Subject: 1 kW servo motor with its drive

We supply builders of small CNC routers, packaging lines and indexing tables. They want an AC servo motor and matching drive from one source. We plan 20,000 sets a year, at a factory cost of no more than 110 euros a set, without cables.

The motor gives 1 kW: 3.18 N m continuously at 3000 rpm, with peaks of 9.5 N m. It must creep smoothly and know its angle within the turn at switch-on. The axes are horizontal, so nothing needs holding with the power off. Belts pull the shaft sideways with 390 N, 23 mm in front of the mounting face, and 147 N acts along it either way. The bearings must last 10,000 hours at full speed under that load.

It bolts to existing machines: 80 mm square flange, 70 h7 spigot, four M6 on a 90 mm circle, 19 h6 shaft 35 mm long with a 6 mm key. We have 125 mm behind the mounting face. Air is up to 40 °C, with coolant spray, so IP65 with plugs fitted.

The drive is rated 1.5 kW on three-phase 220 V, IP20. Drives stand side by side in a cabinet, with free air only above, below and in front. The cabinet has M5 threads 70 mm apart across and 160 mm up, and the screws must be reachable with the drive closed. Limits are 90 mm wide, 200 high and 210 deep, without plugs. Existing cables need a 44-way high-density D-sub, a six-pole IEEE 1394 feedback port, two RJ45 and a USB-C. The set should weigh no more than 4.5 kg.

Our plant machines, grinds, welds, winds and paints. Around it we have foundries, forges, press shops, sheet-metal and gear shops, sinterers, extruders, moulders, rubber firms and board assemblers.

The designer's answer:

**What the shaft and the supply must carry**

At 3000 rpm, 3.18 N m is 3.18 × 314 = 1.0 kW. The peak is three times the rated torque, so it sizes the iron, the power stage and every contact between them. Rectified 220 V gives a DC link of 220 × 1.414 = 311 V. The belt load sizes the shaft and front bearing; the 125 mm behind the flange shapes the winding.

**A short motor: ten poles and twelve tooth coils**

A four-pole motor with coils spanning a quarter turn is the first candidate. Its crossing coil ends need roughly 20 mm beyond each end of the stack. Coils round single teeth need 6.5 mm. The tooth-coil motor is 110 mm long behind its face; the other would be about 137 mm, and the limit is 125.

So I take twelve teeth and ten poles. The stack is 48 mm long, 76 mm across and 47 mm in the bore. Twenty NdFeB magnets sit in two rows on a stamped core, held by glue and a 0.2 mm glass wrap. The wrap measures 46 mm, which leaves 0.5 mm of air. Twelve teeth against ten poles cog 60 times a turn, every 6°. The rows are therefore offset by 3°, so that their cogging opposes.

Each tooth carries 33 turns of 0.9 mm wire. I estimate 6.2 A for rated torque and 19.5 A for the peak, where the teeth saturate. Copper loss at rating is 3 × 6.2² × 0.45 = 52 W cold, and more when hot.

**A core that opens for winding**

A closed core would be wound by a needle that needs a lane about 3 mm wide between coils. The winding space beside each tooth averages 4.1 mm, with 0.6 mm between neighbouring coils. The lane would take 1.2 mm more from each side, which leaves some 70% of the copper and raises its loss by two fifths.

Instead the yoke is sheared between the teeth up to thin hinges. The stack opens into a comb, is wound and rolled up again. The 96 sheets come from a progressive die in 0.5 mm M400-50A, coated because five pole pairs mean 250 Hz. Moulded PA6-GF30 insulators peg into the yoke. A ring-shaped board joins the coils into three phases, which saves hand wiring.

**Aluminium case, steel shaft**

A die-cast housing would need draft: 71 mm at 1.5° adds 1.9 mm to a 1.8 mm wall. A hollow 6063 extrusion has none and needs only a cheap tool. It is sawn, bored, milled and painted. Its barrel is 79.6 mm across, so a 10 mm M6 head on the 90 mm circle passes it by 0.2 mm.

Front flange, rear shield and encoder cap vary along their length, so they are die-cast in A380 and turned where they fit. Each bearing seat is turned in one chucking with its register. The rear shield sinks into the housing and adds no length. Four long M3 screws tie shield, housing and flange together.

The stator is shrunk in with 0.1 mm of interference. Aluminium outgrows steel, and at 100 °C only 0.03 mm is left, so a grub screw in a notch keys the stack. Three O-rings, squeezed by a fifth, a lip seal and a gasket under each socket are to keep the spray out.

**The belt pull on the bearings**

The bearing centres are 71.5 mm apart. The front one sees 390 × 104.5 / 71.5 = 570 N. An outward pull of 147 N plus 70 N from the wave washer brings its equivalent load to about 705 N. A 6004, rated about 9.4 kN, then lasts (9400 / 705)³ million turns, or 13,000 hours at 3000 rpm. It is the fixed bearing, between shoulders and two circlips. The rear 6002 floats on the wave washer as the shaft warms.

The shaft is C45, turned, milled and ground. Its weakest loaded section is the 19 mm circlip groove. There the belt gives 390 × 27 = 10,500 N mm, or 16 MPa in bending, and peak torque adds 7 MPa in shear. A notch factor of 4 makes them 64 and 28 MPa, or 80 MPa together, against some 250 MPa that C45 bears in rotating bending.

The brief wants 19 mm over all 35 mm of shaft. A seal on the 20 mm bearing journal would carry that journal 5 mm past the face and leave only 30 mm. So the journal ends 0.7 mm behind the face, and the lip seal, 19 × 30 × 4 mm and made to order, runs on the 19 mm shaft. The circlip groove keeps a land 1.5 mm long; an inward push of 147 N on its 31 mm² is only 5 MPa.

**The angle, read in a hot cap**

An optical disc needs clean air and careful centring. A 6 mm magnet on the shaft end, 2 mm from the sensor board, needs neither and costs less, so the price aim decides for it. It is absolute within the turn. An aluminium hub keeps the magnet 1.5 mm off the steel shaft. The cap runs hot, so the board's chips must be of the 125 °C grade.

**A drive that stands like a book**

The power board needs about 26,000 mm². Laid across the cabinet plate it has at most 90 × 200 = 18,000 mm², so it stands on edge. The die-cast heat sink is an upright web with a back plate. The power board hangs on its left, with the power module on a milled pad. On the right are six fins 36 mm high, a 40 mm fan below them, the braking resistor and the control board. Air enters through the floor and leaves through the roof, since neighbours block both flanks.

Peak current has a crest of 19.5 × 1.414 = 27.6 A. The module carries 50 A and trips at 32 A. Terminals, phase pins and the motor socket are rated 20 A. A 50 ohm, 50 W resistor takes the braking energy. With horizontal axes there is no holding brake, which saves length and money.

**Skins, earth and bought parts**

Two side shells and a front cover are moulded in PC-ABS V0 and snap on without screws. Their latches and vents need slides in the tools, which 20,000 sets a year pay for. Foil parts are die-cut, gaskets laser-cut. A nickel-plated earth plate stands 0.6 mm proud of the cover, so that lugs lie flat. Bearings, seals, magnets, module, fan, connectors, warning labels and screws are bought.

**Leads, assembly and service**

Inside the motor, three phase leads and an earth lead loop on the rear shield, long enough for their contacts to reach out of the housing's slot into the socket. The encoder's four leads run behind a post, clear of the turning hub, and let the cap be held aside while they are plugged in. In the drive only fan and resistor hang on leads.

The stator goes into the heated housing first, then flange and rotor as one unit, then shield, encoder, cap and warning label. The drive builds up on its heat sink: power stage, fan, resistor, control board, shells, front. The fan unclips from below once the dust plugs, front cover and right shell are off.

**Verdict on the brief**

- 3.18 N m at 3000 rpm, 9.5 N m peak: to be tested. At the peak, 19.5 A leaves little under the 20 A contacts; if more is measured, they need a higher rating.
- Smooth creep: to be tested.
- Angle at switch-on: met, as the two-pole magnet's field repeats only once a turn.
- Shaft load: met, 80 of 250 MPa. Bearing life: 13,000 hours by fatigue, but whether the grease lasts 10,000 hours in a case at about 100 °C is to be tested. A case that hot burns hands, so the motor bears a hot-surface label on the flat next to its sockets, and its manual calls on the machine builder to fit a vented guard wherever hands can reach it.
- Flange, spigot, bolt circle, shaft and key: met, at 80 mm square, 70 h7, 90 mm, 19 h6 × 35 mm and 6 mm.
- Length behind the face: met, 110 of 125 mm.
- 40 °C air: to be tested. I estimate 143 °C in the winding against 155 °C for class F, and the winding has no sensor of its own; whether the thermistor in the cap trips in time stays open, and if not, the coils need one. Common FR4 is rated for about 130 °C, so the coil board needs a hotter grade, and the PA6 insulators' grade must be checked too.
- IP65 and IP20: to be tested.
- Drive at 1.5 kW: to be tested, with the heat sink at its hottest.
- Drive size: met, 80 × 173 × 189 mm over dust caps and earth screws, within 90 × 200 × 210 mm.
- Side by side: met in shape, with flush flanks and air from floor to roof; the heat test needs a running drive on either side. Ports: met, all five are there.
- Cabinet screws: met with three M5 at 70 and 160 mm, through notches, 58 mm long at full depth, that take only a short key.
- Mass: met by estimate, 2.4 + 1.6 = 4.0 kg of 4.5 kg.
- Cost: not costed, so 110 euros a set isn't shown; parts and work must be priced before release. The extruded housing, magnetic encoder, snap-on shells and missing brake serve it.

Two more trade-offs remain. The link stays live for well over a minute after switch-off, hence the charge lamp, and a label on the front that says to wait before opening the drive or pulling its power plugs. How long to wait is still missing: the link's fall to 60 V has to be measured, and the time printed on the label before release. The model's label is blank.

Frequent stops of heavy loads bring in more than the built-in resistor's 50 W. For such axes the manual calls for an outside one, also of 50 ohm but of more watts, with a thermal switch that opens the cabinet's contactor. It goes between P and C, and the link from D to P comes out of the mains plug.

design.py (build123d, millimetres) builds the pieces and their assembly, and ends with product, the parts list, where each made piece names the folder of its shop programs. Its other words: bodies: what moves as one, the first standing still; joins: how the copies of a body hold; joints: a tree, each at 0 in the pose drawn; loose: taken away before the rest moves; cables: drawn only; order: each copy with the way it comes from, and how far; show: about six seconds of the product at work; stands: false if it is held, hung or bolted down; mounted: what a wall, door or bench holds; in_place: wound, tied or threaded where it sits; limbs: a latch, tab or flap that bends as part of its piece; yearly: how many are made in a year; spec: the ratings, loads, sizes and flows of such a product; drives: what moves each axis; tools: tool points with their payload. Part 1 of 3:

FILE: design.py
"""AC servo set: a 1 kW, 3.18 N m, 3000 rpm motor of the 80 mm frame beside its 1.5 kW, 220 V drive."""

from math import acos, atan2, cos, degrees, hypot, radians, sin, sqrt, tan

from build123d import *


# ---------------------------------------------------------------- General sizes
CLEAR = {2: 2.4, 3: 3.4, 4: 4.5, 5: 5.5, 6: 6.6}  # clearance holes
PITCH = {2: 0.4, 3: 0.5, 4: 0.7, 6: 1}
PCB = 1.6
LEAD_IN = 0.5
DRAFT, CORE_DRAFT, FIN_DRAFT, MOULD_DRAFT = 1.5, 3, 1, 0.5
CUT = Mode.SUBTRACT

# ---------------------------------------------------------------- Motor sizes; z runs from the back of the cap
MOTOR_AT, MOTOR_TURN = (170, 87, 0), -3
CAP_STEP_Z, HOUSING_Z, FLANGE_Z, PLATE_Z, FACE_Z = 12, 19, 90, 102, 110
FRAME, CORNER_CUT = 80, 6.5  # 80 mm servo frame: spigot 70 h7, four M6 on PCD 90, shaft 19 h6 x 35
SPIGOT_D, SPIGOT_Z, BOLT_CIRCLE = 70, FACE_Z + 3, 90
SHAFT_D, TIP_Z, TIP_THREAD = 19, FACE_Z + 35, 18
KEY, KEY_L, KEYWAY, KEYWAY_DEPTH, KEY_HOLE = 6, 24, 5.96, 3.5, 5  # DIN 6885 section, keyway P9
BARREL_D, LOBE_R, SCREW_OFFSET = 79.6, 4, 20.5
SCREW_OUT = FRAME / 2 - LOBE_R
CAP_D, CAP_WALL, CAP_BORE, CAP_REGISTER_Z = 68, 2.5, 64, 16.5
SCOOP_R, SCOOP_BLEND, RIM_EDGE, CAP_EDGE, CAP_BLEND = 3.4, 16, 1.2, 2.5, 1  # the cap's rim sweeps round the tie screws' heads, and all its edges are round
SHIELD_Z, SHIELD_SEAT, SHIELD_BORE, EAR_POCKET, SHIELD_PLAY = 20, 22, 77, 6, 0.4  # the rear shield lies sunk in the housing, an ear under each tie screw
TIE_L, TIE_THREAD, CAP_THREAD, BOSS_THREAD, SOCKET_THREAD = 87, 5.8, 6, 7.5, 4
STOCK = 0.6  # left on castings for machining
SLIP = 0.09  # play of the registers, off the spigot
STATOR_D, STATOR_BORE, STACK_Z, STACK_L, SHEET = 76, 47, 37, 48, 0.5
CORE_STEEL = "electrical steel M400-50A"  # the strip comes with its insulating coat on both sides
STATOR_FIT = 0.1  # interference, of which 0.03 is left at 100 C
STATOR_NOTCH, STATOR_SCREW_Z = (36.9, 3.1), 39.5  # floor and width of the notch in which a grub screw clocks and keys the stator
RING_FIT, ROTOR_FIT = 0.05, 0.03  # interference of the balance rings and of the rotor stack on the shaft
REAR_BORE, REGISTER_L, REGISTER_IN = 75, 3, 69  # the step in the bore stops the stator
CORD, GROOVE_W, GROOVE_DEPTH, GROOVE_OFF = 1, 1.3, 0.8, 0.5  # O-rings squeezed by a fifth
TEETH, TOOTH_W, YOKE_R, TIP_R, SLOT_MOUTH = 12, 6.2, 33.4, 24.6, 3
HINGE_R, HINGE_HOLE, SLIT = 37.1, 0.8, 0.02  # the yoke's joints are sheared without a gap; the slit only marks them
PEG_R, PEG_HOLE = 35.4, (1.2, 3)  # the insulators' pegs stand in the yoke
PAPER, SADDLE_T, CHEEK_T, CHEEK_H, INNER_CHEEK_H, CHEEK_W = 0.3, 1, 1, 6.5, 4.5, 16
COIL_IN, COIL_OUT, WIRE = TIP_R + PAPER, YOKE_R - PAPER, 0.9
COIL_END, LEAD_PAD, LEAD_PAD_HOLE = (30.5, 4), (29.8, 6.75), 1.6  # where both wire ends leave a coil, and where a lead joins one
LEAD_TEETH = {"U": (7, -1), "V": (5, 1), "W": (4, 1)}  # the tooth, and its side, at which each phase begins
POLES, CORE_R, MAGNET_T, MAGNET_EDGE, MAGNET_ARC, SKEW, WRAP = 10, 19.3, 3.5, 2, 33, 3, 0.2
CORE_BORE, RIB, COLLAR_D, RING_D, RING_T = 22, (0.6, 0.8), 26, 42, 3
FRONT_BEARING, FRONT_BEARING_Z = (20, 27.2, 42, 12), 94  # 6004: bore, inner ring, outside, width
REAR_BEARING, REAR_BEARING_Z = (15, 20.4, 32, 9), 24  # 6002
BEARING_FIT = 0.004  # k5 journals
BORE_CLIP, SHAFT_CLIP = (44.5, 1.75, 1.85), (19, 1.2, 1.3)  # DIN 472 and 471: groove, thickness, groove width
SEAL_D, SEAL_W, SEAL_Z, SEAL_STOP, STEP_Z = 30, 4, 108.5, 29, 109.3  # the spread shaft circlip passes the seal's stop, and its groove keeps a land of 1.5
FRONT_BOSS_D, FRONT_BOSS_Z, FRONT_ROOM_D, REAR_BOSS_D, RELIEF_D, SHIELD_HOLE = 48, 90.5, 71, 39, 36, 22
STUB_D, STUB_Z, HUB_D, HUB_Z, HUB_TOP, SET_SCREW_Z = 8, 13, 16, 9.5, 20, 15
STUB_FLAT, STUB_FLAT_TOP, SET_SCREWS = 3.5, 18, (0, -120)  # one set screw bears on the flat, and both press the hub to one side
SENSOR_MAGNET, SENSOR_GAP, ENCODER_D, POST_Y, POST_D = (6, 2), 2, 58, 24.5, 7
DOWEL, DOWEL_X, DOWEL_IN = (2, 6), 4.5, 4  # two dowels centre and clock the encoder board
EARTH_BOSS_Z, LUG_T, LUG_TURN = 23.5, 0.8, 165
COIL_BOARD_D, COIL_BOARD_BORE, ENCODER_PLUG_X, LEAD_NOTCH = 72, 42, -19, (21, 12)
POWER_SOCKET, POWER_SCREWS, POWER_Y, POWER_Z = (28, 20), (23, 15), -3, 32.5
LEAD_SLOT, LEAD_SLOT_Z = (15, 7), 29.5
SIGNAL_SOCKET, SIGNAL_SCREWS, SIGNAL_Z, SIGNAL_X = (21, 13.5), (16, 8.5), 11, 47
SIGNAL_NOSE = (10.5, 8)
SIGNAL_HOLE, SIGNAL_CORE, SIGNAL_DRILL = 7, 13.5, 5
GASKET, SOCKET_PLATE, SOCKET_NOSE = 0.5, 2, 5
POWER_GASKET = 1  # also keeps the tips of the socket's screws off the stator
GASKET_FITTED, POWER_GASKET_FITTED = (0.8 * thick for thick in (GASKET, POWER_GASKET))
HOT_LABEL, HOT_LABEL_Z = (30, 30, 0.2), 54  # on the flat next to the sockets
SOCKET_WAYS, SOCKET_PILOT = {"U": 4.5, "V": 1.5, "W": -1.5, "earth": -4.5}, 1.5  # each lead's place across the power socket

LAYERS = round(STACK_L / SHEET)
STACK_TOP, CORE_SEAT = STACK_Z + STACK_L, CORE_BORE + RING_FIT
FRONT_BEARING_TOP, REAR_BEARING_TOP = FRONT_BEARING_Z + FRONT_BEARING[3], REAR_BEARING_Z + REAR_BEARING[3]
COIL_BOARD_TOP, ENCODER_TOP = STACK_Z - CHEEK_H, HUB_Z - SENSOR_GAP
POSTS = [(0, -POST_Y), (0, POST_Y)]
DOWELS = [(DOWEL_X, y) for _, y in POSTS]
BEHIND_POST = POST_Y + POST_D / 2 + 1  # the encoder's leads pass between post and cap

# ---------------------------------------------------------------- Drive sizes; x from its left side, y from its front
WIDTH, DEPTH, HEIGHT = 80, 183, 170
WALL, CASE_LOW, CASE_TOP, FRONT_DEPTH, GAP = 2, 1, 169, 16.3, 0.2
SINK_LEFT, SINK_RIGHT, SINK_FRONT, BACK_T = 25, 30, 17, 4
WEB_X, PAD_X = 26.5, 24  # the heat sink's web and its milled pad
EARS = [(5, 165), (75, 165), (5, 5)]  # x, z of the M5 cabinet screws
NOTCH_W, NOTCH_H, NOTCH_START, NOTCH_FULL = 10, 9, 103, 121
LINE_W, LINE_DEPTH = 0.7, 0.4
BAND_Z, BAND_PITCH, BAND_LINES, SIDE_LINES = 142.5, 1.7, 6, (139, 163.5)
FRONT_LINES = (5.5, 23, 63.5)
LATCH_Z, LATCH_W, LATCH_END, LATCH_T, LATCH_WINDOW = (23.5, 146.5), 16, 25.7, 1.2, (19.5, 23, 9)
LATCH_BARB, CATCH_BARB, LEDGE_GAP = 0.9, 1.5, 0.1
TONGUE_Z, TONGUE, TONGUE_END = (11.5, 35.5, 60, 85, 110, 134.5, 158.5), (3.4, 1.5), 20.5  # the cover backs the shells' front edges
STOP_Z, STOP_H, STOP_W = (45, 85, 125), 1.6, 4  # the back plate backs their rear edges
RIB_T, RIB_Y, RIB_Z, RIB_FRONT, RIB_TOP = 1.2, range(34, 155, 20), (55, 85, 115), 22, 155  # the grid inside each shell
VENT_W, VENT_PITCH, VENT_ROWS, VENT_FIRST = 2.2, 4.4, 8, 5.5
VENTS = [(60, 70), (72.5, 82.5), (85, 95), (97.5, 120), (122.5, 145), (147.5, 157.5), (160, 170)]
EDGE_VENTS = (3.9, 8.3)  # two more rows, measured from each shell's side
CATCH_Y, CATCH_W, LEDGE_L, LEDGE_T = (50, 165), 10, 8, 2.5
PANEL_X = (FRONT_LINES[1] + FRONT_LINES[2]) / 2
WINDOW, WINDOW_Z, FOIL = (36, 16.4), 159.8, 0.5
DIGITS, DIGITS_Z = (31, 9, 4), 157.5
KEYS, KEY_PITCH, KEY_H, KEYS_Z, BUTTON_D = 5, 6.7, 9.6, 146, 5
RAIL_Z, RAIL_H, RAIL_PEGS, KEY_BACK = 135, 4, 27, 3.2
USB_AT, DSUB_AT, ENCODER_PORT_AT, LAMP_AT = (54.8, 126.5), (50.3, 68.5), (49.7, 28), (5.5, 19.3)
JACK_SCREWS = 47.04  # D-sub shell size B
BLANKS = [((48, 108.5), (16, 9)), ((13.7, 9.8), (13, 12))]
WAIT_LABEL_AT, WAIT_LABEL = (71.75, 85), (13, 60, 0.2)  # in the free strip right of the ports
POLE_PITCH, MAINS_Z, OUTPUT_Z, HEADER_W, HEADER_OUT, HEADER_BACK = 7.5, 84.8, 35.9, 9, 3, 15
MAINS_KEYS, OUTPUT_KEYS, MAINS_LATCH, OUTPUT_LATCH = (-22, 22), (-10.5,), 20.5, 13.5
EARTH_LEFT, EARTH_RIGHT, EARTH_Z, EARTH_H, EARTH_T = 40, 61, 9.5, 10, 2
EARTH_SCREWS = [((EARTH_LEFT + EARTH_RIGHT) / 2 + way * 5, EARTH_Z) for way in (-1, 1)]
BAR_FRONT, BAR_FACE, ARM_FACE, BAR_BACK = 0.8, 1.4, 2.4, 8.6  # the heat sink's earth bar: as cast, milled under the plate and behind the cover, and its back
RJ45_X, RJ45_Y, RJ45_MOUTH = 50, (26.5, 42.5), (8.4, 11.9)
POWER_X, CONTROL_X, DISPLAY_Y = 9, 56.5, 7  # the boards' parts sides
BOARD_FRONT = 2.5
POWER_HOLES = [(24, 22), (24, 124), (64, 158), (140, 19), (170, 150)]  # y, z
CONTROL_HOLES = [(24, 22), (24, 68), (24, 124), (64, 22), (64, 158)]
DISPLAY_HOLES = [(21, 150), (65.5, 150)]  # x, z
STANDOFF, SHEET_AT, SHEET_SIZE = 25, (44, 89.5), (51, 148)
SINK_WINDOW_AT, SINK_WINDOW = (45, 92), (29, 122)
FINS, FIN_PITCH, FIN_ROOT, FIN_H, FIN_TOP = 6, 8.8, 2.8, 36, 156
FAN_AT, FAN, FAN_H, FAN_HOLES, FAN_BORE = (53, 132.5), 40, 15, 32, 38
SEAT_Z, SEAT_T, SEAT_W, SEAT_L, HOOK_W = 24, 3.4, 50, 45, 16
MODULE_AT, MODULE, MODULE_SCREWS, MODULE_ROWS = (FAN_AT[1], 70), (34, 85, 5.7), 78, 41
POWER_PINS = [35, 27.5, 20, 12.5, 5, -2.5, -10, -17.5, -25, -30, -35]
CONTROL_PINS = [35, 27.5, 22.5, 18.5, 16.5, 14.5, 9.5, 7.5, 2.5, 0.5, -4.5, -6.5, *(-11.5 - 2 * k for k in range(13))]
HOLDER_AT, CAPACITOR_PITCH, CAPACITOR = (88, 125), 32, (30, 50)
HOLDER_X, HOLDER_BORE, HOLDER_T, HOLDER_WINDOW, HOLDER_SCREW = (21, 63), 31.8, 1.5, 36, (88, 84)
RELAY_AT, PRECHARGE_AT, TRANSFORMER_AT = (124, 122), (157, 120), (52, 129)
LINK_AT, LINK, LINK_SOCKET_H, DISPLAY_LINK_Z, CONTROL_STEP = (45, 146), (25.4, 5), 8.5, 144, (14, 132)
DRIVER_AT, DRIVER, DRIVER_LIFT, PIN_PITCH = (63, 53), (92, 40), 2.5, 2.54  # the driver board stands on two pin headers and four phase pins
LOGIC_HEADER_AT, GATE_HEADER_AT, PHASE_FEEDS, LOGIC_PAIRS, GATE_PAIRS = (80, 68.5), (78, 37.5), [(23.5, 45), (37.5, 45)], 8, 6
RESISTOR_AT, RESISTOR, RESISTOR_SCREWS = (168, 88), (14, 90, 40), 100
FAN_PLUG_AT, RESISTOR_PLUG_AT, LEAD_HOLE = (94, 18), (167, 22), 13

SHEET_X = CONTROL_X - STANDOFF - FOIL
BACK_Y = DEPTH - BACK_T
KEY_X = [PANEL_X + (k - (KEYS - 1) / 2) * KEY_PITCH for k in range(KEYS)]
KEY_ROOT = RAIL_Z + RAIL_H / 2 + 0.5
BAND_EDGES = (BAND_Z, BAND_Z + (BAND_LINES - 1) * BAND_PITCH)
MODULE_HOLES = [(MODULE_AT[0], MODULE_AT[1] + way * MODULE_SCREWS / 2) for way in (-1, 1)]
RESISTOR_HOLES = [(RESISTOR_AT[0], RESISTOR_AT[1] + way * RESISTOR_SCREWS / 2) for way in (-1, 1)]
CAPACITORS = [(HOLDER_AT[0], HOLDER_AT[1] + way * CAPACITOR_PITCH / 2) for way in (-1, 1)]
LONE_HOLES = [hole for hole in CONTROL_HOLES if hole not in POWER_HOLES]  # standoffs with no post of the power board behind them
RJ45_TOP = CASE_TOP - WALL - 0.6
DISPLAY_LINK_X = CONTROL_X - 1.25


# ---------------------------------------------------------------- Features that many pieces share
def slope(angle):
    return tan(radians(angle))


def swung(point, angle):
    a = radians(angle)
    return point[0] * cos(a) - point[1] * sin(a), point[0] * sin(a) + point[1] * cos(a)


def corners(across, up, at=(0, 0)):
    return [(at[0] + i * across / 2, at[1] + j * up / 2) for i in (-1, 1) for j in (-1, 1)]


def at_x(x):
    """Sketch plane with y across and z up; positive depths run toward +x."""
    return Plane.YZ.offset(x)


def at_y(y):
    """Sketch plane with x across and z up; positive depths run toward the front."""
    return Plane.XZ.offset(-y)


def at_z(z):
    return Plane.XY.offset(z)


def pull(sketch, plane, depth, draft=0, mode=Mode.ADD):
    """Extrudes a flat sketch from a plane, to either side, narrowing by the draft."""
    way = plane.z_dir * (1 if depth > 0 else -1)
    faces = [plane * face for face in sketch.faces()]
    return extrude([face if face.normal_at().dot(way) > 0 else -face for face in faces], abs(depth), taper=draft, mode=mode)


def rounds(plane, places, d, depth, draft=0, mode=Mode.ADD):
    with BuildSketch() as sketch:
        with Locations(*places):
            Circle(d / 2)
    return pull(sketch.sketch, plane, depth, draft, mode)


def pads(plane, places, size, depth, radius=0, draft=0, mode=Mode.ADD):
    with BuildSketch() as sketch:
        with Locations(*places):
            RectangleRounded(*size, radius) if radius else Rectangle(*size)
    return pull(sketch.sketch, plane, depth, draft, mode)


def slots(plane, places, span, d, depth, turn=0, draft=0, mode=Mode.ADD):
    with BuildSketch() as sketch:
        with Locations(*places):
            SlotCenterToCenter(span, d, rotation=turn)
    return pull(sketch.sketch, plane, depth, draft, mode)


def prism(plane, points, depth, draft=0, mode=Mode.ADD):
    with BuildSketch() as sketch:
        Polygon(*points, align=None)
    return pull(sketch.sketch, plane, depth, draft, mode)


def hexagons(plane, places, flats, depth, mode=Mode.ADD):
    with BuildSketch() as sketch:
        with Locations(*places):
            RegularPolygon(flats / 2, 6, major_radius=False)
    return pull(sketch.sketch, plane, depth, mode=mode)


def block(xs, ys, zs, mode=Mode.ADD):
    with Locations(tuple(sum(span) / 2 for span in (xs, ys, zs))):
        return Box(*(abs(span[1] - span[0]) for span in (xs, ys, zs)), mode=mode)


def turned(profile, mode=Mode.ADD):
    """Revolves a profile of (diameter, z) about z."""
    with BuildSketch(Plane.XZ) as sketch:
        Polygon(*[(d / 2, z) for d, z in profile], align=None)
    return revolve(sketch.sketch, Axis.Z, mode=mode)


def ring(bore, outside, z0, z1, mode=Mode.ADD):
    return turned([(bore, z0), (outside, z0), (outside, z1), (bore, z1)], mode)


def drill_depth(size, thread):
    return thread + 1.6 * PITCH[size]


def tapped(plane, places, size, depth):
    """Blind tapped holes with their drilled run-out and point."""
    way, core, deep = (1 if depth > 0 else -1), size - PITCH[size], drill_depth(size, abs(depth))
    hole = turned([(0, 0), (size, 0), (size, depth), (core, depth), (core, way * deep), (0, way * (deep + 0.3 * core))], Mode.PRIVATE)
    add([plane * Pos(*place) * hole for place in places], mode=CUT)


CENTRE = [(0, 0)]
TIE_SCREWS = [swung((SCREW_OUT, SCREW_OFFSET), 90 * k) for k in range(4)]
CAP_SCREWS = [swung((SCREW_OUT, -SCREW_OFFSET), 90 * k) for k in range(4)]
BOLT_HOLES = [swung((BOLT_CIRCLE / 2, 0), 45 + 90 * k) for k in range(4)]


# ---------------------------------------------------------------- Motor case
def body_outline():
    """The barrel with four flats, whose shoulders carry the screws."""
    with BuildSketch() as outline:
        Circle(BARREL_D / 2)
        for turn in (0, 90):
            RectangleRounded(FRAME, 2 * (SCREW_OFFSET + LOBE_R), LOBE_R, rotation=turn)
        fillet([v for v in outline.vertices() if abs(Vector(v).length - BARREL_D / 2) < 0.01], LOBE_R)
    return outline.sketch


def register(bore, root, length):
    """Profile of a spigot for that bore, from its root to its chamfered end, with the O-ring's groove."""
    d, way = bore - SLIP, 1 if length > 0 else -1
    near, far, end = root + way * GROOVE_OFF, root + way * (GROOVE_OFF + GROOVE_W), root + length
    floor = bore - 2 * GROOVE_DEPTH
    return [(d, root), (d, near), (floor, near), (floor, far), (d, far), (d, end - way * 0.4), (d - 0.8, end)]


def front_flange_casting():
    low, ceiling, seat = FLANGE_Z - REGISTER_L - STOCK, FACE_Z - 2, FRONT_BEARING[2] - STOCK
    lean, stop = 2 * (ceiling - low) * slope(DRAFT), FRONT_BEARING_TOP + 1 - STOCK
    with BuildPart() as casting:
        with BuildSketch() as plate:
            Rectangle(FRAME, FRAME)
            chamfer(plate.vertices(), CORNER_CUT)
            fillet(plate.vertices(), 2)
        pull(plate.sketch, at_z(PLATE_Z), FACE_Z + STOCK - PLATE_Z, FIN_DRAFT)
        pull(body_outline(), at_z(PLATE_Z), FLANGE_Z - STOCK - PLATE_Z, FIN_DRAFT)
        rounds(at_z(FACE_Z), CENTRE, SPIGOT_D + 2.5 * STOCK, SPIGOT_Z + STOCK - FACE_Z, CORE_DRAFT)
        rounds(at_z(FLANGE_Z), CENTRE, STATOR_D + 2.5 * STOCK, low - FLANGE_Z, CORE_DRAFT)
        # Room round the bearing boss
        turned([(0, low), (FRONT_ROOM_D, low), (FRONT_ROOM_D - lean, ceiling - 1), (FRONT_ROOM_D - lean - 2, ceiling),
                (FRONT_BOSS_D + lean + 2, FACE_Z), (FRONT_BOSS_D + lean, FACE_Z - 1), (FRONT_BOSS_D, FRONT_BOSS_Z), (0, FRONT_BOSS_Z)], CUT)
        turned([(0, FRONT_BOSS_Z), (seat, FRONT_BOSS_Z), (seat - 1, FRONT_BEARING_TOP - STOCK), (RELIEF_D - 1, FRONT_BEARING_TOP - STOCK),
                (RELIEF_D - 1.4, stop), (SEAL_STOP - 1, stop), (SEAL_STOP - 1.4, SEAL_Z + STOCK),
                (SEAL_D - 1.6, SEAL_Z + STOCK), (SEAL_D - 0.8, SPIGOT_Z + STOCK), (0, SPIGOT_Z + STOCK)], CUT)
        rounds(at_z(FACE_Z + STOCK), BOLT_HOLES, CLEAR[6] - STOCK, PLATE_Z - FACE_Z - STOCK, DRAFT, CUT)
        rounds(at_z(FLANGE_Z - STOCK), CAP_SCREWS + TIE_SCREWS, 4, PLATE_Z - FLANGE_Z + STOCK, DRAFT, CUT)  # cored shoulders
    return casting.part


def make_front_flange():
    low, seat, out = FLANGE_Z - REGISTER_L, FRONT_BEARING[2], 2 * FRAME
    with BuildPart() as flange:
        add(front_flange_casting())
        turned([(out, FACE_Z), (SPIGOT_D, FACE_Z), (SPIGOT_D, SPIGOT_Z - LEAD_IN), (SPIGOT_D - 2 * LEAD_IN, SPIGOT_Z), (0, SPIGOT_Z), (0, TIP_Z), (out, TIP_Z)], CUT)
        turned([(out, FLANGE_Z), *register(STATOR_D, FLANGE_Z, -REGISTER_L), (0, low), (0, STACK_TOP), (out, STACK_TOP)], CUT)
        turned([(0, FRONT_BOSS_Z), (seat + 2 * LEAD_IN, FRONT_BOSS_Z), (seat, FRONT_BOSS_Z + LEAD_IN), (seat, FRONT_BEARING_TOP), (RELIEF_D, FRONT_BEARING_TOP),
                (RELIEF_D, FRONT_BEARING_TOP + 1), (SEAL_STOP, FRONT_BEARING_TOP + 1), (SEAL_STOP, SEAL_Z), (SEAL_D, SEAL_Z),
                (SEAL_D, SPIGOT_Z - LEAD_IN), (SEAL_D + 2 * LEAD_IN, SPIGOT_Z), (0, SPIGOT_Z)], CUT)
        ring(0, BORE_CLIP[0], FRONT_BEARING_Z - BORE_CLIP[2], FRONT_BEARING_Z, CUT)
        rounds(at_z(FACE_Z), BOLT_HOLES, CLEAR[6], PLATE_Z - FACE_Z, mode=CUT)
        tapped(at_z(PLATE_Z), TIE_SCREWS, 3, TIE_THREAD)
    return flange.part


def shield_outline(play=0):
    """A disc with an ear out to each tie screw."""
    with BuildSketch() as outline:
        Circle((SHIELD_BORE - play) / 2)
        for screw in TIE_SCREWS[:2]:
            SlotCenterPoint((0, 0), screw, EAR_POCKET - play)
        if play:
            fillet([v for v in outline.vertices() if Vector(v).length < SHIELD_BORE / 2], play)
    return outline.sketch


def make_housing():
    with BuildPart() as housing:
        pull(body_outline(), at_z(HOUSING_Z), FLANGE_Z - HOUSING_Z)
        pull(shield_outline(), at_z(HOUSING_Z), SHIELD_SEAT - HOUSING_Z, mode=CUT)
        turned([(0, SHIELD_SEAT), (REAR_BORE + 0.6, SHIELD_SEAT), (REAR_BORE, SHIELD_SEAT + LEAD_IN), (REAR_BORE, STACK_Z), (STATOR_D, STACK_Z),
                (STATOR_D, FLANGE_Z - LEAD_IN), (STATOR_D + 0.6, FLANGE_Z), (0, FLANGE_Z)], CUT)
        rounds(at_z(HOUSING_Z), TIE_SCREWS, CLEAR[3], FLANGE_Z - HOUSING_Z, mode=CUT)
        tapped(at_z(HOUSING_Z), CAP_SCREWS, 3, CAP_THREAD)
        pads(at_x(FRAME / 2), [(POWER_Y, LEAD_SLOT_Z)], LEAD_SLOT, -6, 2.5, mode=CUT)
        rounds(at_x(FRAME / 2), corners(*POWER_SCREWS, (POWER_Y, POWER_Z)), 2, -7, mode=CUT)
        rounds(at_x(FRAME / 2), [(0, STATOR_SCREW_Z)], 3, -3, mode=CUT)  # sealed by the socket's gasket
    return housing.part


def rear_shield_casting():
    top, boss, seat = SHIELD_SEAT + REGISTER_L + STOCK, REAR_BEARING_TOP + STOCK, REAR_BEARING[2] - STOCK
    back, front = SHIELD_Z - STOCK, SHIELD_SEAT + STOCK
    with BuildPart() as casting:
        pull(shield_outline(SHIELD_PLAY), at_z(front), back - front, DRAFT)
        turned([(REGISTER_IN - 0.5, front), (REAR_BORE + 1.4, front), (REAR_BORE + 1, top), (REGISTER_IN, top)])
        turned([(CAP_BORE - 6.4, back), (CAP_BORE + 1.4, back), (CAP_BORE + 1, CAP_REGISTER_Z - STOCK), (CAP_BORE - 6, CAP_REGISTER_Z - STOCK)])
        rounds(at_z(front), CENTRE, REAR_BOSS_D, boss - front, DRAFT)
        slots(at_z(back), [(DOWEL_X / 2, y) for _, y in POSTS], DOWEL_X, POST_D, ENCODER_TOP - STOCK - back, draft=DRAFT)  # encoder posts
        rounds(at_z(front), POSTS[:1], POST_D, EARTH_BOSS_Z + STOCK - front, CORE_DRAFT)  # earth boss
        rounds(at_z(back), CENTRE, REAR_BOSS_D, HOUSING_Z - STOCK - back, CORE_DRAFT)  # backs the wave washer's seat
        turned([(0, HOUSING_Z - STOCK), (SHIELD_HOLE - 0.7, HOUSING_Z - STOCK), (SHIELD_HOLE - 1.2, front), (seat - 1.2, front), (seat, boss), (0, boss)], CUT)
    return casting.part


def make_rear_shield():
    top, seat, out = SHIELD_SEAT + REGISTER_L, REAR_BEARING[2], 2 * FRAME
    with BuildPart() as shield:
        add(rear_shield_casting())
        turned([(out, SHIELD_SEAT), *register(REAR_BORE, SHIELD_SEAT, REGISTER_L), (CAP_BORE, top), (CAP_BORE, REAR_BEARING_TOP),
                (0, REAR_BEARING_TOP), (0, STACK_Z), (out, STACK_Z)], CUT)
        turned([(out, SHIELD_Z), (CAP_BORE - SLIP, SHIELD_Z), *register(CAP_BORE, HOUSING_Z, CAP_REGISTER_Z - HOUSING_Z)[1:], (CAP_BORE - 7, CAP_REGISTER_Z),
                (CAP_BORE - 7, ENCODER_TOP), (0, ENCODER_TOP), (0, 0), (out, 0)], CUT)
        turned([(0, CAP_REGISTER_Z), (SHIELD_HOLE, CAP_REGISTER_Z), (SHIELD_HOLE, SHIELD_SEAT), (seat, SHIELD_SEAT), (seat, REAR_BEARING_TOP - LEAD_IN),
                (seat + 2 * LEAD_IN, REAR_BEARING_TOP), (0, REAR_BEARING_TOP)], CUT)
        rounds(at_z(SHIELD_Z), TIE_SCREWS, CLEAR[3], SHIELD_SEAT - SHIELD_Z, mode=CUT)
        rounds(at_z(EARTH_BOSS_Z), POSTS[:1], POST_D + 1, 2 * STOCK, mode=CUT)  # the lug's seat is spot-faced
        rounds(at_z(ENCODER_TOP), POSTS[:1], 3 - PITCH[3], EARTH_BOSS_Z - ENCODER_TOP, mode=CUT)
        rounds(at_z(ENCODER_TOP), DOWELS, DOWEL[0], DOWEL_IN + 1, mode=CUT)
        tapped(at_z(ENCODER_TOP), POSTS, 3, BOSS_THREAD)
        rounds(at_z(EARTH_BOSS_Z), POSTS[:1], 3, -BOSS_THREAD, mode=CUT)
    return shield.part


def rim_outline():
    """The body's outline less every other shoulder: each flat rounds off, dips behind a tie screw's head and sweeps out onto the barrel."""
    barrel, head, flank = BARREL_D / 2, Vector(TIE_SCREWS[0]), SCREW_OFFSET + LOBE_R
    sweep_out, apart = barrel - SCOOP_BLEND, SCOOP_BLEND + SCOOP_R
    turn = degrees(atan2(head.Y, head.X) + acos((sweep_out**2 + head.length**2 - apart**2) / (2 * sweep_out * head.length)))
    sweep_at, root_at = Vector(swung((sweep_out, 0), turn)), Vector(flank + LOBE_R, sqrt((barrel + LOBE_R) ** 2 - (flank + LOBE_R) ** 2))
    with BuildLine() as quarter:
        flat = Line((FRAME / 2, -SCREW_OFFSET), (FRAME / 2, SCREW_OFFSET - SCOOP_R - LOBE_R))
        nose = JernArc(flat @ 1, flat % 1, LOBE_R, 90)
        scoop = TangentArc(nose @ 1, head + (sweep_at - head).normalized() * SCOOP_R, tangent=nose % 1)
        blend = TangentArc(scoop @ 1, swung((barrel, 0), turn), tangent=scoop % 1)
        crown = TangentArc(blend @ 1, root_at.normalized() * barrel, tangent=blend % 1)
        root = TangentArc(crown @ 1, (flank, root_at.Y), tangent=crown % 1)
        side = Line(root @ 1, (flank, SCREW_OUT))
        JernArc(side @ 1, side % 1, LOBE_R, 90)
    with BuildSketch() as outline:
        make_face([edge.rotate(Axis.Z, 90 * k) for k in range(4) for edge in quarter.edges()])
    return outline.sketch


def cap_room():
    with BuildPart() as room:
        rounds(at_z(HOUSING_Z + STOCK), CENTRE, CAP_BORE - STOCK, CAP_WALL - HOUSING_Z - STOCK, 2.5)
        fillet(room.edges().sort_by(Axis.Z)[0], 1.5)
    return room.part


def encoder_cap_casting():
    top, root = HOUSING_Z + STOCK, CAP_D / 2 - 4
    spread = 2 * (SIGNAL_X - root) * slope(DRAFT)
    with BuildPart() as casting:
        pull(rim_outline(), at_z(top), CAP_STEP_Z - top, DRAFT)
        fillet(casting.edges().group_by(Axis.Z)[0], RIM_EDGE)
        rounds(at_z(CAP_STEP_Z), CENTRE, CAP_D, -CAP_STEP_Z, CORE_DRAFT)
        fillet(casting.edges().sort_by(Axis.Z)[0], CAP_EDGE)
        fillet(casting.edges().filter_by(lambda edge: edge.is_closed).sort_by(Axis.Z)[-1], CAP_BLEND)
        pads(at_x(root), [(0, SIGNAL_Z)], [side + spread for side in SIGNAL_SOCKET], SIGNAL_X - root, 2.5, DRAFT)
        fillet(casting.edges(Select.NEW), CAP_BLEND)
        add(cap_room(), mode=CUT)
        rounds(at_x(SIGNAL_X), [(0, SIGNAL_Z)], SIGNAL_HOLE, -SIGNAL_CORE, 2.5, CUT)
    return casting.part


def make_encoder_cap():
    with BuildPart() as cap:
        add(encoder_cap_casting())
        turned([(0, CAP_REGISTER_Z - 0.5), (CAP_BORE, CAP_REGISTER_Z - 0.5), (CAP_BORE, HOUSING_Z - LEAD_IN), (CAP_BORE + 0.6, HOUSING_Z),
                (2 * FRAME, HOUSING_Z), (2 * FRAME, SHIELD_SEAT), (0, SHIELD_SEAT)], CUT)
        rounds(at_z(HOUSING_Z), CAP_SCREWS, CLEAR[3], CAP_STEP_Z - HOUSING_Z, mode=CUT)
        rounds(at_x(SIGNAL_X), [(0, SIGNAL_Z)], SIGNAL_DRILL, ENCODER_D / 2 - SIGNAL_X, mode=CUT)
        tapped(at_x(SIGNAL_X), corners(*SIGNAL_SCREWS, (0, SIGNAL_Z)), 2, -SOCKET_THREAD)
    return cap.part


def make_power_gasket():
    with BuildPart() as gasket:
        pads(Plane.XY, CENTRE, POWER_SOCKET, POWER_GASKET, 2)
        pads(Plane.XY, [(0, LEAD_SLOT_Z - POWER_Z)], LEAD_SLOT, POWER_GASKET, 2.5, mode=CUT)
        rounds(Plane.XY, corners(*POWER_SCREWS), CLEAR[2], POWER_GASKET, mode=CUT)
    return gasket.part


def make_signal_gasket():
    with BuildPart() as gasket:
        pads(Plane.XY, CENTRE, SIGNAL_SOCKET, GASKET, 2)
        rounds(Plane.XY, CENTRE, SIGNAL_HOLE, GASKET, mode=CUT)
        rounds(Plane.XY, corners(*SIGNAL_SCREWS), CLEAR[2], GASKET, mode=CUT)
    return gasket.part


def make_power_socket():
    with BuildPart() as socket:
        pads(Plane.XY, CENTRE, POWER_SOCKET, SOCKET_PLATE, 2)
        pads(at_z(SOCKET_PLATE), CENTRE, (17, 15.5), 1.2, 2.5)
        pads(at_z(SOCKET_PLATE), CENTRE, (15, 14), SOCKET_NOSE, 2)
        pads(Plane.XY, [(0, LEAD_SLOT_Z - POWER_Z)], [side - 0.4 for side in LEAD_SLOT], -SOCKET_PILOT, 2.3)  # pilot
        mouth = at_z(SOCKET_PLATE + SOCKET_NOSE)
        pads(mouth, CENTRE, (13, 12), -0.6, 1.2, mode=CUT)
        pads(mouth, [(x, -3) for x in SOCKET_WAYS.values()], (2.2, 4), -5, mode=CUT)
        pads(at_z(SOCKET_PLATE), [(x, -3) for x in SOCKET_WAYS.values()], (0.8, 2.8), 4)
        pads(mouth, [(x, 0.8) for x in SOCKET_WAYS.values()], (1.8, 1.4), -3, mode=CUT)
        pads(mouth, [(-2.7, 4), (2.7, 4)], (4, 2.4), -5, mode=CUT)  # empty ways of the brake option
        rounds(at_z(SOCKET_PLATE), [(-POWER_SCREWS[0] / 2, 0), (POWER_SCREWS[0] / 2, 0)], 4.6, 1)  # inserts for the plug's screws
        rounds(at_z(0.5), [(-POWER_SCREWS[0] / 2, 0), (POWER_SCREWS[0] / 2, 0)], 2, 3, mode=CUT)
        rounds(Plane.XY, corners(*POWER_SCREWS), CLEAR[2], SOCKET_PLATE, mode=CUT)
    return socket.part


def make_signal_socket():
    with BuildPart() as socket:
        pads(Plane.XY, CENTRE, SIGNAL_SOCKET, SOCKET_PLATE, 2)
        pads(at_z(SOCKET_PLATE), CENTRE, SIGNAL_NOSE, SOCKET_NOSE, 2)
        rounds(Plane.XY, CENTRE, SIGNAL_HOLE - 0.5, -1.5)  # pilot
        mouth = at_z(SOCKET_PLATE + SOCKET_NOSE)
        pads(mouth, CENTRE, (8.5, 6), -1, 1, mode=CUT)
        pads(mouth, [(x, y) for x in (-3, -1, 1, 3) for y in (-1.4, 1.4)], (1.2, 1.4), -4, mode=CUT)
        rounds(at_z(SOCKET_PLATE), [(-8.3, 0), (8.3, 0)], 3.8, 1)  # inserts for the plug's screws
        rounds(at_z(0.5), [(-8.3, 0), (8.3, 0)], 2, 3, mode=CUT)
        rounds(Plane.XY, corners(*SIGNAL_SCREWS), CLEAR[2], SOCKET_PLATE, mode=CUT)
    return socket.part


def make_socket_seal():
    with BuildPart() as seal:
        pads(Plane.XY, CENTRE, [side + 1.8 for side in SIGNAL_NOSE], 2.5, 2.9)
        pads(Plane.XY, CENTRE, SIGNAL_NOSE, 2.5, 2, mode=CUT)
    return seal.part


def make_lead_bush():
    """Lines the hole that the encoder's leads pass"""
    with BuildPart() as bush:
        ring(3.4, SIGNAL_DRILL + 0.05, -3.5, 0)
        ring(3.4, SIGNAL_DRILL + 0.7, 0, 2)
    return bush.part


# ---------------------------------------------------------------- Stator
def make_stator_lamination():
    """A chain core. The yoke is sheared between the teeth up to a thin hinge, and at one joint right through, so that the stack
    opens into a straight comb for winding. It is then rolled up again, and the housing shrinks its joints shut."""
    with BuildPart() as lamination:
        with BuildSketch():
            Circle((STATOR_D + STATOR_FIT) / 2)
            RegularPolygon(YOKE_R, TEETH, major_radius=False, rotation=180 / TEETH, mode=CUT)
            RegularPolygon(TIP_R, TEETH, major_radius=False, rotation=180 / TEETH)
            with PolarLocations((TIP_R + YOKE_R) / 2, TEETH):
                Rectangle(YOKE_R - TIP_R + 2, TOOTH_W)
            Circle(STATOR_BORE / 2, mode=CUT)
            with PolarLocations(TIP_R, TEETH, 180 / TEETH):
                Rectangle(4, SLOT_MOUTH, mode=CUT)
            with PolarLocations(HINGE_R, TEETH, 180 / TEETH):
                Circle(HINGE_HOLE / 2, mode=CUT)
                Rectangle(HINGE_R - YOKE_R, SLIT, align=(Align.MAX, Align.CENTER), mode=CUT)
            with PolarLocations(HINGE_R, 1, 180 / TEETH):  # the seam has no hinge
                Rectangle(2, HINGE_HOLE, align=(Align.MIN, Align.CENTER), mode=CUT)
            with PolarLocations(PEG_R, TEETH):
                Rectangle(*PEG_HOLE, mode=CUT)
            with Locations((STATOR_NOTCH[0], 0)):
                Rectangle(2, STATOR_NOTCH[1], align=(Align.MIN, Align.CENTER), mode=CUT)
        extrude(amount=SHEET)
    return lamination.part


def slot_half(radius):
    """Half the width that one tooth's winding may take at that radius."""
    return radius * slope(180 / TEETH) - PAPER


SADDLE_W, FOOT_R = TOOTH_W + 2 * PAPER, PEG_R + 0.8


def make_tooth_insulator():
    middle, span = (COIL_IN + COIL_OUT) / 2, COIL_OUT - COIL_IN
    with BuildPart() as insulator:
        pads(Plane.XY, [(middle, 0)], (span + CHEEK_T, SADDLE_W), SADDLE_T)
        fillet(insulator.edges().filter_by(Axis.X).group_by(Axis.Z)[-1], 0.8 * SADDLE_T)
        pads(Plane.XY, [(COIL_IN - CHEEK_T / 2, 0)], (CHEEK_T, 2 * slot_half(COIL_IN - CHEEK_T)), INNER_CHEEK_H, draft=MOULD_DRAFT)
        pads(Plane.XY, [(COIL_OUT + CHEEK_T / 2, 0)], (CHEEK_T, CHEEK_W), CHEEK_H, draft=MOULD_DRAFT)
        pads(Plane.XY, [((YOKE_R + FOOT_R) / 2, 0)], (FOOT_R - YOKE_R, PEG_HOLE[1] + 1), SADDLE_T)
        pads(Plane.XY, [(PEG_R, 0)], [side - 0.15 for side in PEG_HOLE], -2.5, 0.3, 1)
    return insulator.part


def make_coil():
    with BuildPart() as coil:
        for radius in (COIL_IN, COIL_OUT):
            build = slot_half(radius) - SADDLE_W / 2
            with BuildSketch(at_x(radius)):
                with Locations((0, STACK_L / 2)):
                    RectangleRounded(2 * slot_half(radius), STACK_L + 2 * (SADDLE_T + build), build + 0.8 * SADDLE_T)
        loft(ruled=True)
        pads(at_x(COIL_IN), [(0, STACK_L / 2)], (SADDLE_W, STACK_L + 2 * SADDLE_T), COIL_OUT - COIL_IN, 0.8 * SADDLE_T, mode=CUT)
        rounds(at_z(-2), [(COIL_END[0], way * COIL_END[1]) for way in (-1, 1)], WIRE, 1 - CHEEK_H - PCB)
    return coil.part


COIL_PADS = [[swung((COIL_END[0], way * COIL_END[1]), 360 / TEETH * k) for way in (-1, 1)] for k in range(TEETH)]
LEAD_PADS = {phase: swung((LEAD_PAD[0], way * LEAD_PAD[1]), 360 / TEETH * k) for phase, (k, way) in LEAD_TEETH.items()}
COIL_HOLE = WIRE + 0.3


def make_coil_board():
    with BuildPart() as board:
        ring(COIL_BOARD_BORE, COIL_BOARD_D, 0, PCB)
        rounds(Plane.XY, [pad for pair in COIL_PADS for pad in pair], COIL_HOLE, PCB, mode=CUT)
        rounds(Plane.XY, LEAD_PADS.values(), LEAD_PAD_HOLE, PCB, mode=CUT)
    return board.part


def make_earth_lug():
    with BuildPart() as lug:
        rounds(Plane.XY, CENTRE, 6, LUG_T)
        block((0, 6), (-1.5, 1.5), (0, LUG_T))
        rounds(at_x(5), [(0, 1.7)], 3.2, 5)
        rounds(Plane.XY, CENTRE, 3.2, LUG_T, mode=CUT)
    return lug.part


# ---------------------------------------------------------------- Rotor
def shaft_profile():
    """Diameter and height, from the encoder end to the tip."""
    rear, front, core, stub = REAR_BEARING[0] + BEARING_FIT, FRONT_BEARING[0] + BEARING_FIT, CORE_SEAT, STUB_D - 0.02
    core_z, collar_z, c = STACK_Z - RING_T - LEAD_IN, STACK_TOP + RING_T, LEAD_IN
    return [(stub - 2 * c, STUB_Z), (stub, STUB_Z + c), (stub, HUB_TOP), (rear - 2 * c, HUB_TOP), (rear, HUB_TOP + c), (rear, REAR_BEARING_TOP),
            (SHAFT_D, REAR_BEARING_TOP), (SHAFT_D, core_z), (core - 2 * c, core_z), (core, core_z + c), (core, collar_z), (COLLAR_D, collar_z),
            (COLLAR_D, FRONT_BEARING_Z), (front, FRONT_BEARING_Z), (front, STEP_Z - c), (SHAFT_D, STEP_Z), (SHAFT_D, TIP_Z - c), (SHAFT_D - 2 * c, TIP_Z)]


def make_shaft():
    with BuildPart() as shaft:
        turned([(0, STUB_Z), *shaft_profile(), (0, TIP_Z)])
        ring(SHAFT_CLIP[0], COLLAR_D, FRONT_BEARING_TOP, FRONT_BEARING_TOP + SHAFT_CLIP[2], CUT)
        block((STUB_FLAT, STUB_D), (-STUB_D, STUB_D), (STUB_Z, STUB_FLAT_TOP), CUT)
        tapped(at_z(TIP_Z), CENTRE, 6, -TIP_THREAD)
        turned([(0, TIP_Z), (8, TIP_Z), (0, TIP_Z - 4)], CUT)
        with BuildSketch(at_x(SHAFT_D / 2 - KEYWAY_DEPTH)):
            with Locations((0, TIP_Z)):
                SlotCenterToCenter(2 * KEY_L, KEYWAY, rotation=90)
        extrude(amount=KEY, mode=CUT)
    return shaft.part


def make_key():
    with BuildPart() as key:
        pads(Plane.XY, CENTRE, (KEY, KEY), -KEY_L)
        rounds(at_x(-KEY / 2), [(0, -KEY_HOLE)], 3, KEY, mode=CUT)  # M3 jacking thread
    return key.part


def make_rotor_lamination():
    with BuildPart() as lamination:
        with BuildSketch():
            Circle(CORE_R)
            with PolarLocations(CORE_R, POLES, 180 / POLES):  # ribs that space the magnets
                Rectangle(2 * RIB[0], RIB[1])
            Circle((CORE_SEAT - ROTOR_FIT) / 2, mode=CUT)
        extrude(amount=SHEET)
    return lamination.part


def make_magnet():
    foot, edge = ([swung((radius, 0), way * MAGNET_ARC / 2) for way in (-1, 1)] for radius in (CORE_R, CORE_R + MAGNET_EDGE))
    with BuildPart() as magnet:
        with BuildSketch():
            with BuildLine():
                ThreePointArc(foot[0], (CORE_R, 0), foot[1])
                Line(foot[1], edge[1])
                ThreePointArc(edge[1], (CORE_R + MAGNET_T, 0), edge[0])
                Line(edge[0], foot[0])
            make_face()
        extrude(amount=STACK_L / 2, dir=(0, 0, 1))
    return magnet.part


def make_magnet_wrap():
    with BuildPart() as wrap:
        ring(2 * (CORE_R + MAGNET_T), 2 * (CORE_R + MAGNET_T + WRAP), 0, STACK_L)
    return wrap.part


def make_balance_ring():
    with BuildPart() as balance:
        ring(CORE_BORE, RING_D, 0, RING_T)
        chamfer(balance.edges().filter_by(GeomType.CIRCLE).group_by(Axis.Z)[-1], LEAD_IN)
    return balance.part


def make_encoder_hub():
    with BuildPart() as hub:
        turned([(SENSOR_MAGNET[0] + 0.1, HUB_Z), (HUB_D, HUB_Z), (HUB_D, HUB_TOP), (STUB_D + 2 * LEAD_IN, HUB_TOP), (STUB_D, HUB_TOP - LEAD_IN),
                (STUB_D, STUB_Z - 0.5), (5, STUB_Z - 0.5), (5, HUB_Z + SENSOR_MAGNET[1]), (SENSOR_MAGNET[0] + 0.1, HUB_Z + SENSOR_MAGNET[1])])
        for turn in SET_SCREWS:
            rounds(Plane.YZ.rotated((0, 0, turn)), [(0, SET_SCREW_Z)], 3, HUB_D / 2, mode=CUT)
    return hub.part


def make_sensor_magnet():
    with BuildPart() as magnet:
        rounds(Plane.XY, CENTRE, *SENSOR_MAGNET)
        chamfer(magnet.edges().filter_by(GeomType.CIRCLE), 0.2)
    return magnet.part


def make_encoder_board():
    with BuildPart() as board:
        rounds(Plane.XY, CENTRE, ENCODER_D, PCB)
        rounds(Plane.XY, POSTS, 3.2, PCB, mode=CUT)
        rounds(Plane.XY, DOWELS, DOWEL[0] + 0.1, PCB, mode=CUT)
        pads(Plane.XY, [(ENCODER_D / 2, 0)], (ENCODER_D - 2 * LEAD_NOTCH[0], LEAD_NOTCH[1]), PCB, 1, mode=CUT)  # the leads pass here as the cap goes on
    return board.part


def make_encoder_plug():
    with BuildPart() as plug:
        block((-2, 4), (-4.1, 4.1), (0, 4.3))
        block((1, 4), (-1.5, 1.5), (4.3, 5))  # latch and key
    return plug.part


def make_dowel():
    with BuildPart() as dowel:
        rounds(Plane.XY, CENTRE, *DOWEL)
        chamfer(dowel.edges().filter_by(GeomType.CIRCLE), 0.2)
    return dowel.part


def ball_track(bearing, play=0):
    return (bearing[0] + bearing[2]) / 4, 0.15 * (bearing[2] - bearing[0]) + play


def make_inner_ring(bearing):
    with BuildPart() as race:
        ring(bearing[0], bearing[1], 0, bearing[3])
        with Locations((0, 0, bearing[3] / 2)):
            Torus(*ball_track(bearing, 0.02), mode=CUT)
    return race.part


def make_outer_ring(bearing):
    _, inner, outside, width = bearing
    land = outside - (inner - bearing[0])
    with BuildPart() as race:
        ring(land, outside, 0, width)
        ring(inner + 0.1, land, 0.3, width - 0.3)
        with Locations((0, 0, width / 2)):
            Torus(*ball_track(bearing))
    return race.part


def make_bore_clip():
    with BuildPart() as clip:
        ring(BORE_CLIP[0] - 8, BORE_CLIP[0], 0, BORE_CLIP[1])
        for d, mode in ((5, Mode.ADD), (2.5, CUT)):
            rounds(Plane.XY, [(17.5, -5), (17.5, 5)], d, BORE_CLIP[1], mode=mode)
        block((0, FRAME), (-3, 3), (0, BORE_CLIP[1]), CUT)
    return clip.part


def make_shaft_clip():
    with BuildPart() as clip:
        ring(SHAFT_CLIP[0], SHAFT_CLIP[0] + 5, 0, SHAFT_CLIP[1])
        rounds(Plane.XY, [(11.2, -2.7), (11.2, 2.7)], 3.8, SHAFT_CLIP[1])
        rounds(Plane.XY, [(11.2, -2.7), (11.2, 2.7)], 2, SHAFT_CLIP[1], mode=CUT)
        block((0, FRAME), (-1, 1), (0, SHAFT_CLIP[1]), CUT)
    return clip.part


def make_wave_washer():
    """Three waves, drawn 0.2 into the bearing that they press."""
    strip, rise = 0.4, REAR_BEARING_Z - SHIELD_SEAT + 0.2 - 0.4
    with BuildPart() as washer:
        for start in range(0, 360, 60):
            rims = [Edge.make_spline([Vector(*swung((radius, 0), a), rise * (1 - cos(radians(3 * a))) / 2) for a in range(start, start + 61, 10)],
                                     [Vector(*swung((0, 1), a), 0) for a in (start, start + 60)]) for radius in (13.4, 15.7)]
            add(Solid.extrude(Face.make_surface_from_curves(*rims), (0, 0, strip)))
    return washer.part


def make_shaft_seal():
    bore = SHAFT_D
    with BuildPart() as seal:
        turned([(SEAL_D, 0), (SEAL_D, SEAL_W), (bore + 2, SEAL_W), (bore, 2), (bore, 1.2), (bore + 2.4, 1), (bore + 4, SEAL_W - 1.3),
                (SEAL_D - 3, SEAL_W - 1.3), (SEAL_D - 3, 0)])
    return seal.part


def make_o_ring(bore):
    with BuildPart() as o_ring:
        Torus((bore - CORD) / 2, CORD / 2)
    return o_ring.part


# ---------------------------------------------------------------- Drive chassis
def back_face(x):
    """Where the drafted front of the back plate lies."""
    return BACK_Y - (WIDTH - SINK_RIGHT - abs(x - SINK_RIGHT)) * slope(FIN_DRAFT)

LEDGES = ((CASE_LOW + WALL + LEDGE_GAP, -1), (CASE_TOP - WALL - LEDGE_GAP, 1))  # outer face, and the way it looks


def heat_sink_casting():
    web, face = at_x(WEB_X), at_x(SINK_RIGHT)
    middle, length = (SINK_FRONT + DEPTH - 1) / 2, DEPTH - 1 - SINK_FRONT
    with BuildPart() as casting:
        # Web, with a rim along top and bottom that shows between the shells
        pads(face, [(middle, HEIGHT / 2)], (length, HEIGHT), SINK_LEFT - SINK_RIGHT, draft=DRAFT)
        pads(at_x(SINK_LEFT), [(middle, HEIGHT / 2)], (length + 10, HEIGHT - 12), WEB_X - SINK_LEFT, draft=10, mode=CUT)
        prism(Plane.XY, [(0, DEPTH), (0, back_face(0)), (SINK_RIGHT, back_face(SINK_RIGHT)), (WIDTH, BACK_Y), (WIDTH, DEPTH)], HEIGHT)
        # Fins and the fan's seat
        fins = [(FAN_AT[1] + (k - (FINS - 1) / 2) * FIN_PITCH, (SEAT_Z + 1 + FIN_TOP) / 2) for k in range(FINS)]
        pads(face, fins, (FIN_ROOT, FIN_TOP - SEAT_Z - 1), FIN_H, draft=FIN_DRAFT)
        pads(face, [(FAN_AT[1], SEAT_Z)], (SEAT_W, 2 * SEAT_T), SEAT_L, draft=FIN_DRAFT)
        add(fan_room(), mode=CUT)
        rounds(at_z(SEAT_Z), corners(FAN_HOLES, FAN_HOLES, FAN_AT), 3.2, -3, CORE_DRAFT)
        # Pad and bosses
        pads(web, [MODULE_AT], (MODULE[0] + 2, MODULE[1] + 4), PAD_X - STOCK - WEB_X, 3, CORE_DRAFT)
        rounds(web, POWER_HOLES, 7, POWER_X - WEB_X, DRAFT)
        rounds(web, [*RESISTOR_HOLES, *LONE_HOLES, HOLDER_SCREW], 8, PAD_X - WEB_X, CORE_DRAFT)
        rounds(face, CONTROL_HOLES, 8, SHEET_X - SINK_RIGHT, CORE_DRAFT)
        # An arm carries the earth bar up to the front cover
        low = EARTH_Z - EARTH_H / 2
        prism(face, [(BAR_FRONT, low), (SINK_FRONT + 10, low), (SINK_FRONT + 10, low + 13), (BAR_FRONT, low + 13)], PAD_X - SINK_RIGHT, DRAFT)
        pads(face, [((BAR_FRONT + BAR_BACK) / 2, EARTH_Z)], (BAR_BACK - BAR_FRONT, EARTH_H), EARTH_RIGHT - SINK_RIGHT, draft=FIN_DRAFT)
        # Ledges with barbs for both shells
        for z, up in LEDGES:
            for x, out in ((SINK_LEFT, -1), (SINK_RIGHT, 1)):
                pads(at_x(x), [(y, z - up * LEDGE_T / 2) for y in CATCH_Y], (CATCH_W + 0.6, LEDGE_T), out * LEDGE_L, draft=DRAFT)
                heel = x + out * (VENT_FIRST - VENT_W / 2 + 0.1)
                for y in CATCH_Y:
                    prism(at_y(y + CATCH_W / 2 - GAP), [(heel, z - up), (heel, z + up * CATCH_BARB), (heel + out * 0.5, z + up * CATCH_BARB),
                                                         (heel + out * 2.4, z - up * 0.3), (heel + out * 2.4, z - up)], CATCH_W - 2 * GAP)
        for x in (WALL + LEDGE_GAP, WIDTH - WALL - LEDGE_GAP):
            pads(face, [(back_face(SINK_RIGHT) + 1, z) for z in STOP_Z], (2 * (STOP_H + 1), STOP_W), x - SINK_RIGHT, draft=FIN_DRAFT)
        pads(web, [SINK_WINDOW_AT], SINK_WINDOW, SINK_RIGHT - WEB_X, 3, CORE_DRAFT, CUT)
        slots(web, [HOLDER_AT], CAPACITOR_PITCH, HOLDER_WINDOW, SINK_RIGHT - WEB_X, 90, CORE_DRAFT, CUT)
        rounds(web, [FAN_PLUG_AT, RESISTOR_PLUG_AT], LEAD_HOLE, SINK_RIGHT - WEB_X, CORE_DRAFT, CUT)
    return casting.part


def fan_room():
    """What one slide of the die clears: the room under the seat, and the air opening in it."""
    with BuildPart() as room:
        prism(at_y(FAN_AT[1] + SEAT_W / 2 + 1), [(SINK_RIGHT - 0.5, 0), (WIDTH, 0), (WIDTH, SEAT_Z), (SINK_RIGHT, SEAT_Z)], SEAT_W + 2)
        rounds(at_z(SEAT_Z), [FAN_AT], FAN_BORE, SEAT_T + 0.2, CORE_DRAFT)
    return room.part


def make_heat_sink():
    with BuildPart() as sink:
        add(heat_sink_casting())
        pads(at_x(PAD_X), [MODULE_AT], (MODULE[0] + 3, MODULE[1] + 5), -1, mode=CUT)
        rounds(at_y(DEPTH), EARS, CLEAR[5], BACK_T + 1, mode=CUT)
        rounds(at_x(PAD_X), MODULE_HOLES + RESISTOR_HOLES, 4, SINK_RIGHT - PAD_X, mode=CUT)
        tapped(at_x(POWER_X), POWER_HOLES, 3, BOSS_THREAD)
        tapped(at_x(SHEET_X), CONTROL_HOLES, 3, -BOSS_THREAD)
        rounds(at_x(PAD_X), [HOLDER_SCREW], 3, SINK_RIGHT - PAD_X, mode=CUT)
        block((0, WIDTH), (0, BAR_FACE), (0, HEIGHT), CUT)
        block((0, EARTH_LEFT), (0, ARM_FACE), (0, HEIGHT), CUT)
        rounds(at_y(BAR_FACE), EARTH_SCREWS, 4, BAR_FACE - BAR_BACK, mode=CUT)
    return sink.part


def shell_notch(side, inward, edge, wall=0):
    """The way for a screwdriver to a mounting ear; with wall, the same seen from inside the shell."""
    up = 1 if edge == CASE_TOP else -1
    run = (NOTCH_FULL - NOTCH_START) / NOTCH_H
    floor, shift = edge - up * (NOTCH_H + wall), wall * (sqrt(1 + run**2) - run)
    with BuildPart() as notch:
        with BuildSketch() as outline:
            Polygon((NOTCH_FULL - shift - 16 * run, floor + up * 16), (NOTCH_FULL - shift, floor), (DEPTH + 5, floor), (DEPTH + 5, floor + up * 16), align=None)
            fillet(outline.vertices().sort_by(Axis.X)[1], 5 + wall)
        pull(outline.sketch, at_x(side), inward * (NOTCH_W + wall), 1)
    return notch.part


def shell_openings(side, rim, vented):
    """Windows for the heat sink's barbs and the vents; on the right also the mouths of the RJ45 sockets."""
    inward = 1 if rim > side else -1
    rows = [rim - inward * (VENT_FIRST + row * VENT_PITCH) for row in range(VENT_ROWS)]
    edge_rows = [side + inward * x for x in EDGE_VENTS]
    spans = {(y - CATCH_W / 2, y + CATCH_W / 2): rows[:1] for y in CATCH_Y} | {span: rows for span in VENTS if vented}
    deep = WALL + 0.6
    with BuildPart() as openings:
        for (y0, y1), xs in spans.items():
            with Locations(*[(x, (y0 + y1) / 2, z) for x in xs for z in (CASE_LOW + deep / 2, CASE_TOP - deep / 2)]):
                Box(VENT_W, y1 - y0, deep)
        for y0, y1 in VENTS[1:3] if vented else VENTS[2:3]:
            pads(at_z(CASE_TOP), [(x, (y0 + y1) / 2) for x in edge_rows], (VENT_W, y1 - y0), -deep)
        if vented:
            for y0, y1 in VENTS[4:]:  # in the notch's floor
                pads(at_z(CASE_TOP), [(x, (y0 + y1) / 2) for x in edge_rows], (VENT_W + 0.2, y1 - y0), -NOTCH_H - deep, draft=MOULD_DRAFT)
            pads(at_z(CASE_TOP), [(RJ45_X, y) for y in RJ45_Y], (12, 13.5), -deep)
    return openings.part
